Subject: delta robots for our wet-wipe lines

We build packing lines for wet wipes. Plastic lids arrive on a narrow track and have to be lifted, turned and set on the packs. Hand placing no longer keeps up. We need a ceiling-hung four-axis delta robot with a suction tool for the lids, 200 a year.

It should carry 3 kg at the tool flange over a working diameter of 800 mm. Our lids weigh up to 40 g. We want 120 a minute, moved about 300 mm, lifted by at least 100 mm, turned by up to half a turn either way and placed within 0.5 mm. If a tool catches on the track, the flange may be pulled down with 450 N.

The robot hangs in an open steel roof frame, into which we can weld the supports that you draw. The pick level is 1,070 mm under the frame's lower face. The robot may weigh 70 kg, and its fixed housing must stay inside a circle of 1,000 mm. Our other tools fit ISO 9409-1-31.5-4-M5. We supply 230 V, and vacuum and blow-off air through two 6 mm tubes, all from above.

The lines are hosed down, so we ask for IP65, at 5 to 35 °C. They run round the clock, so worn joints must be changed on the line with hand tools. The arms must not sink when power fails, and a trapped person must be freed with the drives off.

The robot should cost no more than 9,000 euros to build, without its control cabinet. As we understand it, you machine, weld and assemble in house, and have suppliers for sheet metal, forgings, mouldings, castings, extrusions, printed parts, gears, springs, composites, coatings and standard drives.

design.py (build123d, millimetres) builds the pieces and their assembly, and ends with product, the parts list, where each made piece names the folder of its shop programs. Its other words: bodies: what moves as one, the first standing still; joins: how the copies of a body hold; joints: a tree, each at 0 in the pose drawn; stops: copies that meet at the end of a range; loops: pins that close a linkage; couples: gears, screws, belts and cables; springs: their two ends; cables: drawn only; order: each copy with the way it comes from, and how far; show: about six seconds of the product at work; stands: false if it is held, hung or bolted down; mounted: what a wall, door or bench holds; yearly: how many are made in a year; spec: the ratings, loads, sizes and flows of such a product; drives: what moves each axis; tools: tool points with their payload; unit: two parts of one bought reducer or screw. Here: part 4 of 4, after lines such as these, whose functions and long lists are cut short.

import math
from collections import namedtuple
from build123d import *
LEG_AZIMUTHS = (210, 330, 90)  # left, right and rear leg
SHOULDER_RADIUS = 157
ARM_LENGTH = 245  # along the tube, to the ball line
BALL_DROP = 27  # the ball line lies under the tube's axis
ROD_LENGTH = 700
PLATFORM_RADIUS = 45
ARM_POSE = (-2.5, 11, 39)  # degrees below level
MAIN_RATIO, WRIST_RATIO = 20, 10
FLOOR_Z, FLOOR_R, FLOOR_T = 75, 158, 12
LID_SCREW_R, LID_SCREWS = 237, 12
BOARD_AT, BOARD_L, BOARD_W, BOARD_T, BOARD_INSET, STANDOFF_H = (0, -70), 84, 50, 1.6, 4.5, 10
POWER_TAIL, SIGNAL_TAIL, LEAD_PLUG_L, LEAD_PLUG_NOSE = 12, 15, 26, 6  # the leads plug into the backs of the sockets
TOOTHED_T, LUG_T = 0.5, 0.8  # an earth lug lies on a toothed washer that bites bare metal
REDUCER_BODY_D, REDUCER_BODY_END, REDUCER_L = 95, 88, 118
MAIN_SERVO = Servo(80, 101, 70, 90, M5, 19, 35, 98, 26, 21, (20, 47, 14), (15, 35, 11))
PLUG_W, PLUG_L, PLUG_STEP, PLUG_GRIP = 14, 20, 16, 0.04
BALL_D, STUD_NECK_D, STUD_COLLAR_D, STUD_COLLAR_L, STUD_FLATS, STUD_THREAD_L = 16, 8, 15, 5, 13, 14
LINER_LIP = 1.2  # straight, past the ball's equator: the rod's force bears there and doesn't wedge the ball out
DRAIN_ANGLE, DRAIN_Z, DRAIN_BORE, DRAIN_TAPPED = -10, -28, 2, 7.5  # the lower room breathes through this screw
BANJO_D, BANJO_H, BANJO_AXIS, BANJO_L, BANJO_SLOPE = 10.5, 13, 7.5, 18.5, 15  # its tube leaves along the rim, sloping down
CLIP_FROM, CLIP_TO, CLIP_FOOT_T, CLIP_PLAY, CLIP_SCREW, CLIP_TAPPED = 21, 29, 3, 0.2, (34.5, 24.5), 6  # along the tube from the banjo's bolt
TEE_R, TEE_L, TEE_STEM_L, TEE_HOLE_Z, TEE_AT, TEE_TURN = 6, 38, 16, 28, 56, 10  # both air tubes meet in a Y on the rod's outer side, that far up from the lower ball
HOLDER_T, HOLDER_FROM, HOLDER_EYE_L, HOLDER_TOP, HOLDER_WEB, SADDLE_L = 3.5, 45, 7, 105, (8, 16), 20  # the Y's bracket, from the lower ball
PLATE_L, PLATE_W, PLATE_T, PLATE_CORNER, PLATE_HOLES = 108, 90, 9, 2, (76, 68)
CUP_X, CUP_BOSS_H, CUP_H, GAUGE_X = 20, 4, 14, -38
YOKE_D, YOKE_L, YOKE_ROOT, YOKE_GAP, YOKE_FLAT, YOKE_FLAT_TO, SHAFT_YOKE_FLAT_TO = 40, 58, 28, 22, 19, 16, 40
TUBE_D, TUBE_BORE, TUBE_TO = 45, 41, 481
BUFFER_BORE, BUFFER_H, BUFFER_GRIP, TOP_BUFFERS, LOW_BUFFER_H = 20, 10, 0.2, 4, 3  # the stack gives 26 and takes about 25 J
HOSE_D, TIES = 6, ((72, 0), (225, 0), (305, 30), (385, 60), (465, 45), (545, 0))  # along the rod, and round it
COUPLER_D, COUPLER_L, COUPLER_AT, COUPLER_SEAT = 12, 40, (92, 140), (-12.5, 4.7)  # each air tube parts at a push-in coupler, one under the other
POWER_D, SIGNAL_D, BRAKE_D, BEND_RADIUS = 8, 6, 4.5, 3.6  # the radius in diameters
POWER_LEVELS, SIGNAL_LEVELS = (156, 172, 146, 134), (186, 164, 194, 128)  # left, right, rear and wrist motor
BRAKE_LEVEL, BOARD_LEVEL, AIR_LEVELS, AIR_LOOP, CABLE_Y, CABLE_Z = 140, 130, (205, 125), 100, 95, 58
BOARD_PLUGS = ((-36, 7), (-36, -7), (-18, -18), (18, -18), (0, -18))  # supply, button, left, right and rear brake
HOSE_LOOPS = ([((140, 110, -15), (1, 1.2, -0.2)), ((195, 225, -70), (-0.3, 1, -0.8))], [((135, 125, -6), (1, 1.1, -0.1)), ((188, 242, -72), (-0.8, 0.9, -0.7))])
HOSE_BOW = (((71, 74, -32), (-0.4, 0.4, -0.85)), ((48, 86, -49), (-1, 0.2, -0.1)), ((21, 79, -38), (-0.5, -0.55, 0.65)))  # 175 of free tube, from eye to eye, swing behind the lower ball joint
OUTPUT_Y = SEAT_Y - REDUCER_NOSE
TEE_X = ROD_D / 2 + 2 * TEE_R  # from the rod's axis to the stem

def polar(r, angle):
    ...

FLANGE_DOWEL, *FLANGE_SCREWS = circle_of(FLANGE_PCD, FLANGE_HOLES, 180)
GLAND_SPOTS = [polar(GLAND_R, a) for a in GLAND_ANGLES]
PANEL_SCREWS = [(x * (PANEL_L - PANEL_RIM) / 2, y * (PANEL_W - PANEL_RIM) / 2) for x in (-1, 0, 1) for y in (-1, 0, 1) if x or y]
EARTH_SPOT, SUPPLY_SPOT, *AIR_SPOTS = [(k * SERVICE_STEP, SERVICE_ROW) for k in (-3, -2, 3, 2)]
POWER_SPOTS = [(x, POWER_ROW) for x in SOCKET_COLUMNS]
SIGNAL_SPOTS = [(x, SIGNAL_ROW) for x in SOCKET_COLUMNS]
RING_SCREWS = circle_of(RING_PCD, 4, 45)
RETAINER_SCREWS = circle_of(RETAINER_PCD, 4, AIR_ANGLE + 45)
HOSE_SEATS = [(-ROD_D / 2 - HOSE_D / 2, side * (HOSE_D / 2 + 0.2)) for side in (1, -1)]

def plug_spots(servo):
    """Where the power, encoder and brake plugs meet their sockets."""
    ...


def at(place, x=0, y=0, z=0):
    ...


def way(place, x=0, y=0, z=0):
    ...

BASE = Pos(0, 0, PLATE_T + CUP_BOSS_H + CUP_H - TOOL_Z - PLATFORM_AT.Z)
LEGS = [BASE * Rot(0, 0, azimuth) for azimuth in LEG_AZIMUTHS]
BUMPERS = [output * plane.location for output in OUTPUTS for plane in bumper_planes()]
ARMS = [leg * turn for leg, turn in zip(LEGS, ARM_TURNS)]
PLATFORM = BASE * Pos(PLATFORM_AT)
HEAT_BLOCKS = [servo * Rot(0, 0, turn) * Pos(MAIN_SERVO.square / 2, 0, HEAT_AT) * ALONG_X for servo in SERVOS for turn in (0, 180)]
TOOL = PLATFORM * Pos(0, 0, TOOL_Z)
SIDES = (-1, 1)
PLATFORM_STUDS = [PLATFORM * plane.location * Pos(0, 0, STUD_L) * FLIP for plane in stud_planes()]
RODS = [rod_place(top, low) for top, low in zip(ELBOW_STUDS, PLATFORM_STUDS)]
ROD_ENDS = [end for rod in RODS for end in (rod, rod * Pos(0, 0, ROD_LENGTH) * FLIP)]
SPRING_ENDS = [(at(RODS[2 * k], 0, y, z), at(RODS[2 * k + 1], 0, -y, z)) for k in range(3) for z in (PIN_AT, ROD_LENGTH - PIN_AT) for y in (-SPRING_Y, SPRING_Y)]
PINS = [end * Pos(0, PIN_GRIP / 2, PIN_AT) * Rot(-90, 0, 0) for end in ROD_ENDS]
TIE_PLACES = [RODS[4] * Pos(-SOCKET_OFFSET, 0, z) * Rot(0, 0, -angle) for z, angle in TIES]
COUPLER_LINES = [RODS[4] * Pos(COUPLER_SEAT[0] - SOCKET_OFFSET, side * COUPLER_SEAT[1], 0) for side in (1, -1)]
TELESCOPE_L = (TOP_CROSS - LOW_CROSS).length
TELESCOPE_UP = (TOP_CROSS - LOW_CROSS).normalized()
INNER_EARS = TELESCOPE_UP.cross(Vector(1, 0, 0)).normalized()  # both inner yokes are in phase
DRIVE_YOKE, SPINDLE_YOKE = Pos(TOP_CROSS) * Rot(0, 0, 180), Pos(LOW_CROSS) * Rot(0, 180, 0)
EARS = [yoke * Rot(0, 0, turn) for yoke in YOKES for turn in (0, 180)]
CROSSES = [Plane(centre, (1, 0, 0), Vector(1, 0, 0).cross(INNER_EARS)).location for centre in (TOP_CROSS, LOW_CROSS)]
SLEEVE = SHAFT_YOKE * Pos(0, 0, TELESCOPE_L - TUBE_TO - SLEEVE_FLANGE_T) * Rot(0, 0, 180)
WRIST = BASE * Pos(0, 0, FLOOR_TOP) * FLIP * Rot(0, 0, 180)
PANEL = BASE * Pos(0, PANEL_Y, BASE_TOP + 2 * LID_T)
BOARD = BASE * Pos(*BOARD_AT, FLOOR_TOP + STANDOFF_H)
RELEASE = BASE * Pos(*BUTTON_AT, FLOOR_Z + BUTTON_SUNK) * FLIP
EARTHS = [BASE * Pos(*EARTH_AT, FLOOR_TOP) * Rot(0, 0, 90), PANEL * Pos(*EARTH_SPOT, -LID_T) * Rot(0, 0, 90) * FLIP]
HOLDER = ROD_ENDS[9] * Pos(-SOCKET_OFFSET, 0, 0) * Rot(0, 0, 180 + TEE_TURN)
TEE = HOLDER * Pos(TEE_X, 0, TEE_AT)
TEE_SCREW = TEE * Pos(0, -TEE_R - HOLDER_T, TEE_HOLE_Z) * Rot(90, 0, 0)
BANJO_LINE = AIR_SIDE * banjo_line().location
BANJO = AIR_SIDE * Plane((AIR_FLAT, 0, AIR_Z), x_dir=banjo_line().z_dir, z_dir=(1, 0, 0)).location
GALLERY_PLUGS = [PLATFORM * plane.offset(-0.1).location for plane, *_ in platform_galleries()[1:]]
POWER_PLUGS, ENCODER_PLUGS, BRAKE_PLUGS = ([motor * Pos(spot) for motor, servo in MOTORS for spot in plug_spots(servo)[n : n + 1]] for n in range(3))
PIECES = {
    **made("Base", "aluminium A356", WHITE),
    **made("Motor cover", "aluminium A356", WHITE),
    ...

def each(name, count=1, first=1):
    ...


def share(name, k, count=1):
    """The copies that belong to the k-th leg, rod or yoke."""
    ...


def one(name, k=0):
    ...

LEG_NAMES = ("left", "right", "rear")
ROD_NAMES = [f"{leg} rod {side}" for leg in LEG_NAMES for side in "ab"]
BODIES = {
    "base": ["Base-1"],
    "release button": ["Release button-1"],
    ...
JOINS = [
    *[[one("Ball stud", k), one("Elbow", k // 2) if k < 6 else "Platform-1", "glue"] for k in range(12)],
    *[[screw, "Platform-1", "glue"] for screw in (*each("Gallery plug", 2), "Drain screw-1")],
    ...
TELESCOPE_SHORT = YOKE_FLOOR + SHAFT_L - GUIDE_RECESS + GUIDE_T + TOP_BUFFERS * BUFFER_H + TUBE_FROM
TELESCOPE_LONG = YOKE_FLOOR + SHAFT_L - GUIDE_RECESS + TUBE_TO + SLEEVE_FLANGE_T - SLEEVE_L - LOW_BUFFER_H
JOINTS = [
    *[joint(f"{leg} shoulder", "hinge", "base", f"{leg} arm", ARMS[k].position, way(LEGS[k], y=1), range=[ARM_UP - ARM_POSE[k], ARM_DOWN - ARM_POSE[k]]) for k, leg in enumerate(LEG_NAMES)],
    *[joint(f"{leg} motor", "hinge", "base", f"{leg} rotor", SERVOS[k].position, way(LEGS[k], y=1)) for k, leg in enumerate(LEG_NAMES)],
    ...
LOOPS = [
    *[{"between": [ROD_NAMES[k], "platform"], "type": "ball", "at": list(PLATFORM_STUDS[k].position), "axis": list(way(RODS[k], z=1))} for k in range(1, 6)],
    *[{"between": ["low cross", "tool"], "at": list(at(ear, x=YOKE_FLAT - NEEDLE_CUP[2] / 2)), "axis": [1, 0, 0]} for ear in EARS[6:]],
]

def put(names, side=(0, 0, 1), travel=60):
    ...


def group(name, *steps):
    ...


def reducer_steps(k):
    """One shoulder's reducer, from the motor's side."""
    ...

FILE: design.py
def motor_steps(k):
    """Its three leads are drawn down the duct and plugged before the cover goes on."""
    out = way(LEGS[k], y=1)
    servo = [one(f"Servo {part}", k) for part in ("frame", "stator", "rotor", "front bearing", "rear bearing", "brake", "encoder")]
    return [
        put(servo, out, 50),
        put(share("Servo screw", k, 4), out, 170),
        put(one("Clamp screw", k), way(LEGS[k], x=1)),
        put([one(f"{kind} plug", k) for kind in ("Motor", "Encoder", "Brake")], -out, 10),
        *[put(one(part, n), way(HEAT_BLOCKS[n], z=1), 10) for n in (2 * k, 2 * k + 1) for part in ("Heat block", "Heat pad")],
        group(f"cover {k + 1}", {"put": [one("Motor cover", k)]}, put(one("Cover O-ring", k), -out, 10)),
        put(f"@cover {k + 1}", out, 260),
        put(share("Cover screw", k, 6), out, 20),
    ]


def arm_steps(k):
    """The arm is bonded in a jig that holds the hub by its flat, bore and dowel hole, and the elbow by its balls."""
    along, side = way(ARMS[k], z=1), way(LEGS[k], y=1)
    return [
        group(f"arm {k + 1}", {"put": [one("Arm hub", k)]}, put(one("Arm tube", k), along), put(one("Elbow", k), along), put(one("Ball stud", 2 * k), -side, 20), put(one("Ball stud", 2 * k + 1), side, 20)),
        group(f"drive flange {k + 1}", {"put": [one("Drive flange", k)]}, put(one("Hub dowel", k), -side, 35), *[put(one("Bumper", n), way(BUMPERS[n], z=1), 10) for n in (2 * k, 2 * k + 1)]),
        put(f"@drive flange {k + 1}", -side, 30),
        put(f"@arm {k + 1}", -side, 20),
        put(share("Hub screw", k, len(FLANGE_SCREWS)), -side, 100),
    ]


def rod_group(k):
    """The rod is bonded in a jig that holds both sockets on balls one rod long apart, and by their pin holes."""
    steps = [{"put": [one("Rod tube", k)]}]
    for n in (2 * k, 2 * k + 1):
        end = ROD_ENDS[n]
        steps += [put(one("Socket", n), way(end, z=-1), 25), put(one("Liner", n), way(end, x=1), 10)]
        steps += [group(f"spring pin {n + 1}", {"put": [one("Spring pin", n)]}, put(one("Spring bush", 2 * n + 1), way(end, y=-1), 35)), put(f"@spring pin {n + 1}", way(end, y=1), 30)]
        steps += [put(one("Spring bush", 2 * n), way(end, y=-1), 12), put(one("Pin clip", n), way(PINS[n], x=-1), 8)]
    return group(ROD_NAMES[k], *steps)


def rod_step(k):
    """The pair is spread, and each rod goes over its two balls from outside, on a slant past the next pair's socket."""
    spread = (BALL_D / 2 + LINER_LIP + 0.5) / 2
    moves = ((spread, 0), (spread, spread), (0, 30))
    return {"put": [f"@{ROD_NAMES[k]}"], "path": [list(way(RODS[k], -out, -aside * SIDES[k % 2])) for out, aside in moves]}


def ear_steps(k):
    steps = []
    for n in (2 * k, 2 * k + 1):
        out = way(EARS[n], x=1)
        steps += [put(one("Trunnion", n), out, 20), put(one("Trunnion O-ring", n), out, 15), put(one("Needle bearing", n), out, 12), put(one("Bearing screw", n), out, 10)]
    return steps


ABOVE, BELOW = (0, 0, 1), (0, 0, -1)
ORDER = [
    {"put": ["Base-1"]},
    put(each("Roof pad", 3)),
    put(each("Roof washer", 6)),
    put(each("Roof bolt", 6), ABOVE, 130),
    *[{"put": names, "path": [[0, 0, -32], list(way(LEGS[k], x=100))]} for k in range(3) for names in (share("Roof washer", 3 + k, 2), share("Roof nut", k, 2))],
    *[step for steps in (reducer_steps, arm_steps, motor_steps) for k in range(3) for step in steps(k)],
    group("wrist drive",
          {"put": [f"Wrist reducer {part}-1" for part in ("housing", "output", "input", "bearing")]},
          put([f"Wrist servo {part}-1" for part in ("frame", "stator", "rotor", "front bearing", "rear bearing", "encoder")]),
          put(each("Wrist servo screw", 4), ABOVE, 110),
          put("Wrist clamp screw-1", way(WRIST, x=1)),
          put(["Motor plug-4", "Encoder plug-4"], BELOW, 10)),
    put("Wrist O-ring-1"),
    put("@wrist drive", ABOVE, 220),
    put(each("Wrist reducer screw", 4), BELOW, 30),
    put(each("Hose gland", 2), BELOW, 20),
    put(each("Standoff", 4)),
    put("Brake board-1"),
    put(each("Board screw", 4)),
    put("Earth lock washer-1"),
    put("Earth lug-1"),
    put("Earth screw-1"),
    put(["Release button body-1", "Release button-1"], BELOW, 40),
    put("Release button nut-1"),
    put("Release sign-1", BELOW, 20),
    put("Lid O-ring-1"),
    put("Lid-1"),
    put(each("Lid screw", LID_SCREWS)),
    put(each("Lifting eye", 3)),
    # The leads' upper ends hang out of the lid's window, and are plugged into the plate before it is let down
    group("connector plate",
          {"put": ["Connector plate-1"]},
          put(each("Power socket", 4)),
          put(each("Power socket nut", 4), BELOW),
          put([*each("Signal socket", 4), "Brake socket-1"]),
          put([*each("Signal socket nut", 4), "Brake socket nut-1"], BELOW),
          put("Earth stud-1"),
          put("Earth lock washer-2", BELOW),
          put("Earth lug-2", BELOW),
          put("Earth nut-1", BELOW),
          put(each("Union seal ring", 2) + each("Union seal lip", 2)),
          put(each("Air union", 2)),
          put(each("Air union nut", 2), BELOW),
          put("Plate O-ring-1", BELOW),
          put([*each("Power lead plug", 4), *each("Signal lead plug", 4), "Brake lead plug-1"], BELOW, 15)),
    put("@connector plate"),
    put(each("Plate screw", len(PANEL_SCREWS))),
    *[group(f"cross {k + 1}", {"put": [one("Cross block", k)]}, put(one("Cross bush", k), way(cross, z=-1), 15)) for k, cross in enumerate(CROSSES)],
    group("upper joint",
          {"put": ["Tube yoke-1"]},
          put("@cross 1", TELESCOPE_UP, 30),
          *ear_steps(1),
          put("Drive yoke-1", ABOVE, 30),
          *ear_steps(0)),
    # Each glide ring is folded into its groove, and rounded again with a mandrel
    group("spindle", {"put": ["Spindle-1"]}, put(["Low bearing outer ring-1", "Low bearing inner ring-1"], ABOVE, 60)),
    group("platform",
          {"put": ["Platform-1"]},
          put("Spindle seal-1", ABOVE, 25),
          put("Spindle seal-2", BELOW, 25),
          *[put(one("Gallery plug", k), way(plug, z=1), 10) for k, plug in enumerate(GALLERY_PLUGS)],
          put(["Spindle bearing outer ring-1", "Spindle bearing inner ring-1"], ABOVE, 20),
          put("Bearing retainer-1", ABOVE, 10),
          put(each("Retainer screw", len(RETAINER_SCREWS)), ABOVE, 15),
          put("@spindle", BELOW, 75),
          put("Spindle yoke-1", ABOVE, 20),
          put("Spindle cap-1"),
          put("Spindle screw-1"),
          put("Pinch screw-2", way(SPINDLE_YOKE, x=1), 35),
          put("@cross 2", ABOVE, 30),
          *ear_steps(3),
          put("Shaft yoke-1", TELESCOPE_UP, 30),
          *ear_steps(2),
          put("Drain screw-1", (*polar(1, DRAIN_ANGLE), 0), 10),
          *[put(one("Ball stud", 6 + k), way(stud, z=-1), 20) for k, stud in enumerate(PLATFORM_STUDS)],
          put("Air banjo-1", way(BANJO, z=1), 10),
          put("Tube clip-1", BELOW, 40),
          put("Clip screw-1", BELOW, 40)),
    # The nipple is screwed in while the sleeve's glue is wet, and so clocks it; nut and shaft come out again at the two ends of the tube
    group("spline nut", {"put": ["Spline nut-1"]}, put("Nut key-1", way(SLEEVE, x=1), 10)),
    group("spline shaft",
          {"put": ["Spline shaft-1"]},
          put("Guide disc-1", TELESCOPE_UP, 10),
          put("Guide screw-1", TELESCOPE_UP, 30),
          put("Guide band-1", TELESCOPE_UP, 10)),
    group("telescope",
          {"put": ["Telescope tube-1"]},
          put("Nut sleeve-1", -TELESCOPE_UP, 60),
          put("Grease nipple-1", INNER_EARS, 10),
          put("@spline nut", -TELESCOPE_UP, 60),
          put("End ring-1", -TELESCOPE_UP, 10),
          put(each("Ring screw", len(RING_SCREWS)), -TELESCOPE_UP, 15),
          put("Low buffer-1", TELESCOPE_UP, TUBE_TO),
          put("@spline shaft", TELESCOPE_UP, TELESCOPE_L),
          *[put(buffer, TELESCOPE_UP, TOP_BUFFERS * BUFFER_H + 5) for buffer in each("Telescope buffer", TOP_BUFFERS)[::-1]]),
    put("@upper joint", BELOW, 35),
    put("Shaft pinch screw-1", way(DRIVE_YOKE, x=1), 35),
    put("@telescope", -TELESCOPE_UP, 35),
    put("Tube screw-1", INNER_EARS, 15),
    put("Pinch screw-1", INNER_EARS, 40),
    put("@platform", -TELESCOPE_UP, 35),
    put("Shaft pinch screw-2", INNER_EARS, 35),
    *[rod_group(k) for k in range(6)],
    *[rod_step(k) for k in range(6)],
    *[put(one("Rod spring", k), way(RODS[k // 4 * 2], y=SIDES[k % 2]), 12) for k in range(12)],
    group("tool",
          {"put": ["Tool plate-1"]},
          put("Tool plug-1", (1, 0, 0), 10),
          put("Tool plug-2", (-1, 0, 0), 10),
          put("Tool dowel-1"),
          put("Tool O-ring-1"),
          put("Gauge fitting-1"),
          put("Blanking plug-1")),
    put("@tool", BELOW, 40),
    put(each("Tool screw", 4), BELOW, 25),
    put(each("Cup fitting", 2) + each("Suction cup", 2), BELOW, 20),
    put("Tee holder-1", way(HOLDER, y=-1), 15),
    put("Air tee-1", way(HOLDER, y=1), 20),
    put("Tee screw-1", way(TEE_SCREW, z=1), 22),
    put("Tee nut-1", way(TEE_SCREW, z=-1), 10),
    put(each("Tube coupler", 2), way(RODS[4], x=-1), 20),
    {"put": each("Cable tie", len(TIE_PLACES)), "in_place": "tied"},
]


def shoulders(x, y, z):
    """The three shoulder joints that bring the platform to that place under the shoulders."""
    moves, reach, lead = {}, math.hypot(ARM_LENGTH, BALL_DROP), math.atan2(BALL_DROP, ARM_LENGTH)
    for leg, azimuth, pose in zip(LEG_NAMES, LEG_AZIMUTHS, ARM_POSE):
        p = Vector(x, y, z).rotate(Axis.Z, -azimuth) + Vector(PLATFORM_RADIUS - SHOULDER_RADIUS, 0, 0)
        opening = math.acos((p.length**2 + reach**2 - ROD_LENGTH**2) / (2 * reach * math.hypot(p.X, p.Z)))
        moves[f"{leg} shoulder"] = round(math.degrees(math.atan2(-p.Z, p.X) - opening - lead) - pose, 1)
    return moves


PICKS = [(-62, -208, -590, 0, 0.4), (340, 120, -590, 180, 0.8), (340, 120, -665, 180, 0.4), (340, 120, -590, 180, 0.4), (-340, 120, -590, 0, 0.8), (-340, 120, -665, 0, 0.4),
         (-340, 120, -590, 0, 0.4), (0, 350, -590, -180, 0.6), (0, 350, -665, -180, 0.4), (0, 350, -590, -180, 0.4), (0, -330, -590, 0, 0.8)]
SHOW = [{"move": {**shoulders(x, y, z), "wrist": turn}, "seconds": seconds} for x, y, z, turn, seconds in PICKS]
SHOW.append({"move": dict.fromkeys(SHOW[0]["move"], 0), "seconds": 0.6})


def route(body, radius, *corners):
    """Points and headings along straight runs that are joined by bends of that radius."""
    runs = [(b - a).normalized() for a, b in zip(corners, corners[1:])]
    points = [(corners[0], runs[0])]
    for corner, before, after in zip(corners[1:], runs, runs[1:]):
        reach = radius * math.tan(math.radians(before.get_angle(after) / 2))
        points += [(corner - before * reach, before), (corner + after * reach, after)]
    return [[body, list(point), list(heading)] for point, heading in [*points, (corners[-1], runs[-1])]]


def level(point, z):
    """The point over or under that one, at a height from the shoulder plane."""
    return Vector(point.X, point.Y, BASE.position.Z + z)


def cable(d, finish, *corners):
    return {"d": d, "finish": finish, "through": route("base", BEND_RADIUS * d, *corners)}


def down_to(start, z, end):
    """From a plug down to that height and across."""
    return [start, level(start, z), level(end, z)]


def into_drive(k, n):
    """Down the cheek's duct, over the reducer and into the n-th plug of that motor."""
    x, z, back = plug_spots(MAIN_SERVO)[n]
    x, plug = SHOULDER_RADIUS + x, OUTPUT_Y + REDUCER_L - back - PLUG_L + 6
    return [at(LEGS[k], x, CABLE_Y, CABLE_Z), at(LEGS[k], x, REDUCER_L + OUTPUT_Y - 10, CABLE_Z), at(LEGS[k], x, REDUCER_L + OUTPUT_Y + 35, z), at(LEGS[k], x, plug, z)]


def board_plug(n):
    return at(BOARD, *BOARD_PLUGS[n], BOARD_T + 2)


def down_the_rod(k):
    """One air tube's way from the second tie to its mouth in the Y."""
    through = [[ROD_NAMES[4], list(at(tie, *HOSE_SEATS[k])), list(way(tie, z=1))] for tie in TIE_PLACES[1:]]
    return through + [[ROD_NAMES[4], list(at(TEE, -SIDES[k] * TEE_R, 0, TEE_L + z)), list(way(TEE, z=-1))] for z in (2, -10)]


def platform_tube():
    """From the Y's stem through the holder's eye, in a free bow behind the platform, and through the clip into the banjo."""
    through = [[ROD_NAMES[4], list(at(HOLDER, TEE_X, 0, z)), list(way(HOLDER, z=-1))] for z in (TEE_AT + 10, HOLDER_FROM)]
    through += [["platform", list(at(PLATFORM, *point)), list(Vector(heading).normalized())] for point, heading in HOSE_BOW]
    through += [["platform", list(at(BANJO_LINE, z=z)), list(way(BANJO_LINE, z=-1))] for z in (CLIP_TO, BANJO_L - 10)]
    return {"d": HOSE_D, "finish": "black plastic", "through": through}


def air_tube(k):
    union, gland = at(PANEL, *AIR_SPOTS[k], -10), at(BASE, *GLAND_SPOTS[k], FLOOR_Z - 22)
    bow = union - Vector(0, AIR_LOOP, 0)
    through = route("base", BEND_RADIUS * HOSE_D, *down_to(union, AIR_LEVELS[0], bow), level(bow, AIR_LEVELS[1]), level(gland, AIR_LEVELS[1]), gland)
    through += [["base", list(at(BASE, *point)), list(Vector(heading).normalized())] for point, heading in HOSE_LOOPS[k]]
    on_rod = [at(TIE_PLACES[0], *HOSE_SEATS[k]), at(COUPLER_LINES[k], z=COUPLER_AT[0]), at(COUPLER_LINES[k], z=COUPLER_AT[1] + COUPLER_L)]
    through += [[ROD_NAMES[4], list(point), list(way(RODS[4], z=1))] for point in on_rod]
    return {"d": HOSE_D, "finish": "#1c4fc0 plastic", "through": through + down_the_rod(k)}


POWER_ENDS = [at(PANEL, *spot, 6 - POWER_TAIL - LEAD_PLUG_L) for spot in POWER_SPOTS]
SIGNAL_ENDS = [at(PANEL, *spot, 6 - SIGNAL_TAIL - LEAD_PLUG_L) for spot in [*SIGNAL_SPOTS, SUPPLY_SPOT]]
WRIST_ENDS = [at(plugs[3], z=PLUG_L - 6) for plugs in (POWER_PLUGS, ENCODER_PLUGS)]
BRAKE_WAYS = [[at(BASE, -46, -30, BRAKE_LEVEL)] * (k == 2) + [at(leg, SHOULDER_RADIUS, y, BRAKE_LEVEL) for y in (40, CABLE_Y)] for k, leg in enumerate(LEGS)]
EARTH_WAYS = [[at(earth, x, 0, TOOTHED_T + 2.45) for x in (10, reach)] for earth, reach in zip(EARTHS, (90, 45))]

# Electrics. The cabinet with the controller, the four servo drives, the 24 V supply, the release battery and the safety relay is left out.
# Rails: motor power, 3 x 230 V from each drive, 4.8 A rated and 15 A peak (wrist 2.8 A and 8.5 A), M23 sockets 1 to 4, 4 x 1.5 mm2;
#   encoders, 5 V 0.2 A and the backup cell from each drive, with its data pair and the motor's PTC pair, A-coded M12 sockets 1 to 4, 8 x 0.25 mm2, screened;
#   brakes, 24 V 1.4 A from the cabinet's supply, the button's core from its release battery, B-coded M12 socket, 5 x 0.34 mm2 (AWG 22) to J1 of the brake board, pin for pin:
#   1 button, 2 left release (drive 1), 3 rear release (drive 3), 4 right release (drive 2), 5 0 V.
# Left, right, rear and wrist motor: drives 1 to 4, each by its own power cable; their encoders by their own signal cable.
#   The drives trip on a following error or on torque that the path doesn't call for, as in a collision.
#   Each motor's PTC, with reinforced insulation, reaches its drive's thermistor input on cores 7 and 8 of the signal cable:
#   at 130 C in the winding, on a broken or shorted core or on an encoder's overheat flag, all four drives stop.
#   At rated torque a main motor's frame stays 50 K over the room.
#   The power and brake inlets have pins, so the cables from the cabinet, which may be live, end in touch-proof female contacts (EN 60204-1).
# Three spring-applied brakes, 24 V 0.45 A each: J3 to J5 of the board, each with a 33 V suppressor that lets it close fast.
#   Each opens on its own release line: its drive's brake output, on only while that motor holds torque, in series with the safety relay.
#   The button on J2 opens all three through a 2 A fuse. Its line is live whenever the drives are off, with no key:
#   a rest contact of the safety relay joins it to a 24 V 1.2 Ah battery in the cabinet, in a power cut too;
#   it is pressed from below, with the other hand under the platform.
# Stop buttons and door switches of the cell, and each drive's fault contact, so that the button is live after a collision too,
#   act on the safety relay: the drives brake to a stand (stop category 1),
#   and 0.3 s later it takes their torque off and breaks the release lines.
# Earth: one core in each power cable, to its motor and to its socket's shell, so that any one of them earths the connector plate;
#   a 2.5 mm2 wire joins the plate's stud to a screw of its own in the base. Both lugs, the sockets, covers and lid lie on masked, bare metal.
# Air: two 6 mm tubes, vacuum and blow-off, from the unions through the floor and down a rear rod to a Y; one tube goes on to the platform's rim.
# Leads and tubes have the slack to lift the connector plate by 70 and unplug it.
CABLES = [
    *[cable(POWER_D, "#e8731c rubber", *down_to(POWER_ENDS[k], POWER_LEVELS[k], into_drive(k, 0)[0]), *into_drive(k, 0)) for k in range(3)],
    *[cable(SIGNAL_D, "dark grey rubber", *down_to(SIGNAL_ENDS[k], SIGNAL_LEVELS[k], into_drive(k, 1)[0]), *into_drive(k, 1)) for k in range(3)],
    *[cable(BRAKE_D, "black rubber", board_plug(2 + k), level(board_plug(2 + k), BRAKE_LEVEL), *BRAKE_WAYS[k], *into_drive(k, 2)) for k in range(3)],
    cable(POWER_D, "#e8731c rubber", *down_to(POWER_ENDS[3], POWER_LEVELS[3], WRIST_ENDS[0]), WRIST_ENDS[0]),
    cable(SIGNAL_D, "dark grey rubber", *down_to(SIGNAL_ENDS[3], SIGNAL_LEVELS[3], WRIST_ENDS[1]), WRIST_ENDS[1]),
    cable(SIGNAL_D, "black rubber", *down_to(SIGNAL_ENDS[4], BOARD_LEVEL, board_plug(0)), board_plug(0)),
    cable(BRAKE_D, "black rubber", *down_to(at(RELEASE, z=-25), BOARD_LEVEL, board_plug(1)), board_plug(1)),
    cable(3, "green rubber", *EARTH_WAYS[0], *EARTH_WAYS[1][::-1]),
    *[air_tube(k) for k in range(2)],
    platform_tube(),
    *[{"d": HOSE_D + 0.4, "finish": "black plastic", "through": down_the_rod(k)[:-1]} for k in range(2)],
]

product = {
    "name": "Four-axis delta robot",
    "yearly": 200,
    "pieces": PIECES,
    "bodies": BODIES,
    "joins": JOINS,
    "joints": JOINTS,
    "loops": LOOPS,
    # The shoulders' bumpers meet the base's stop lugs only past the range
    "stops": [
        {"joint": "telescope", "at": TELESCOPE_SHORT - TELESCOPE_L, "between": ["Guide disc-1", one("Telescope buffer", TOP_BUFFERS - 1)]},
        {"joint": "telescope", "at": TELESCOPE_LONG - TELESCOPE_L, "between": ["Guide disc-1", "Low buffer-1"]},
    ],
    "couples": [
        *[{"follows": f"{leg} motor", "drive": f"{leg} shoulder", "ratio": MAIN_RATIO, "between": [one("Reducer input", k), one("Reducer carrier", k)], "unit": True} for k, leg in enumerate(LEG_NAMES)],
        {"follows": "wrist motor", "drive": "wrist", "ratio": WRIST_RATIO, "between": ["Wrist reducer input-1", "Wrist reducer output-1"], "unit": True},
    ],
    # Each spring hooks round a rolling bush on either rod of its pair; it is listed with the body of the second, and each bush with its rod
    "springs": [{"copy": one("Rod spring", k), "from": [ROD_NAMES[k // 4 * 2], list(a)], "to": [ROD_NAMES[k // 4 * 2 + 1], list(b)]} for k, (a, b) in enumerate(SPRING_ENDS)],
    "drives": [
        *[{"joint": f"{leg} shoulder", "by": [one("Servo stator", k), one("Servo rotor", k)], "rated": 45, "peak": 135, "speed": 900, "brake": True} for k, leg in enumerate(LEG_NAMES)],
        {"joint": "wrist", "by": ["Wrist servo stator-1", "Wrist servo rotor-1"], "rated": 12, "peak": 16, "speed": 1800},
    ],
    "tools": [{"on": "Spindle-1", "at": list(TOOL.position), "payload_kg": 3}],  # at the flange; the two cups hold 22 N, for lids of up to 40 g
    "cables": CABLES,
    "order": ORDER,
    "show": SHOW,
    "stands": False,
    "mounted": each("Roof pad", 3),
    "spec": {
        "grams": 62000,
        "volts": 230,
        "watts": 2650,
        "ip": 65,
        "mates": [["Spindle-1", "PCD 31.5"]],
        "flows": [{"of": "air", "bar": 1, "in": list(at(BANJO_LINE, z=BANJO_L - 8)), "out": list(at(TOOL, CUP_X, 0, -PLATE_T - CUP_BOSS_H - 6)), "bore": 2}],
        "loads": [
            {"on": "Spindle-1", "newtons": 450, "way": [0, 0, -1], "at": list(TOOL.position)},  # the flange's proof load; the drives give 10 to 13 g with a lid, and 5 to 7 g with 3 kg
            {"on": "Spindle yoke-1", "newtons": 1830, "way": [0, 0, -1], "at": list(at(SPINDLE_YOKE, YOKE_GAP / 2, 0, YOKE_ROOT))},  # the three drives stalled at peak torque against the telescope's buffers
        ],
    },
}
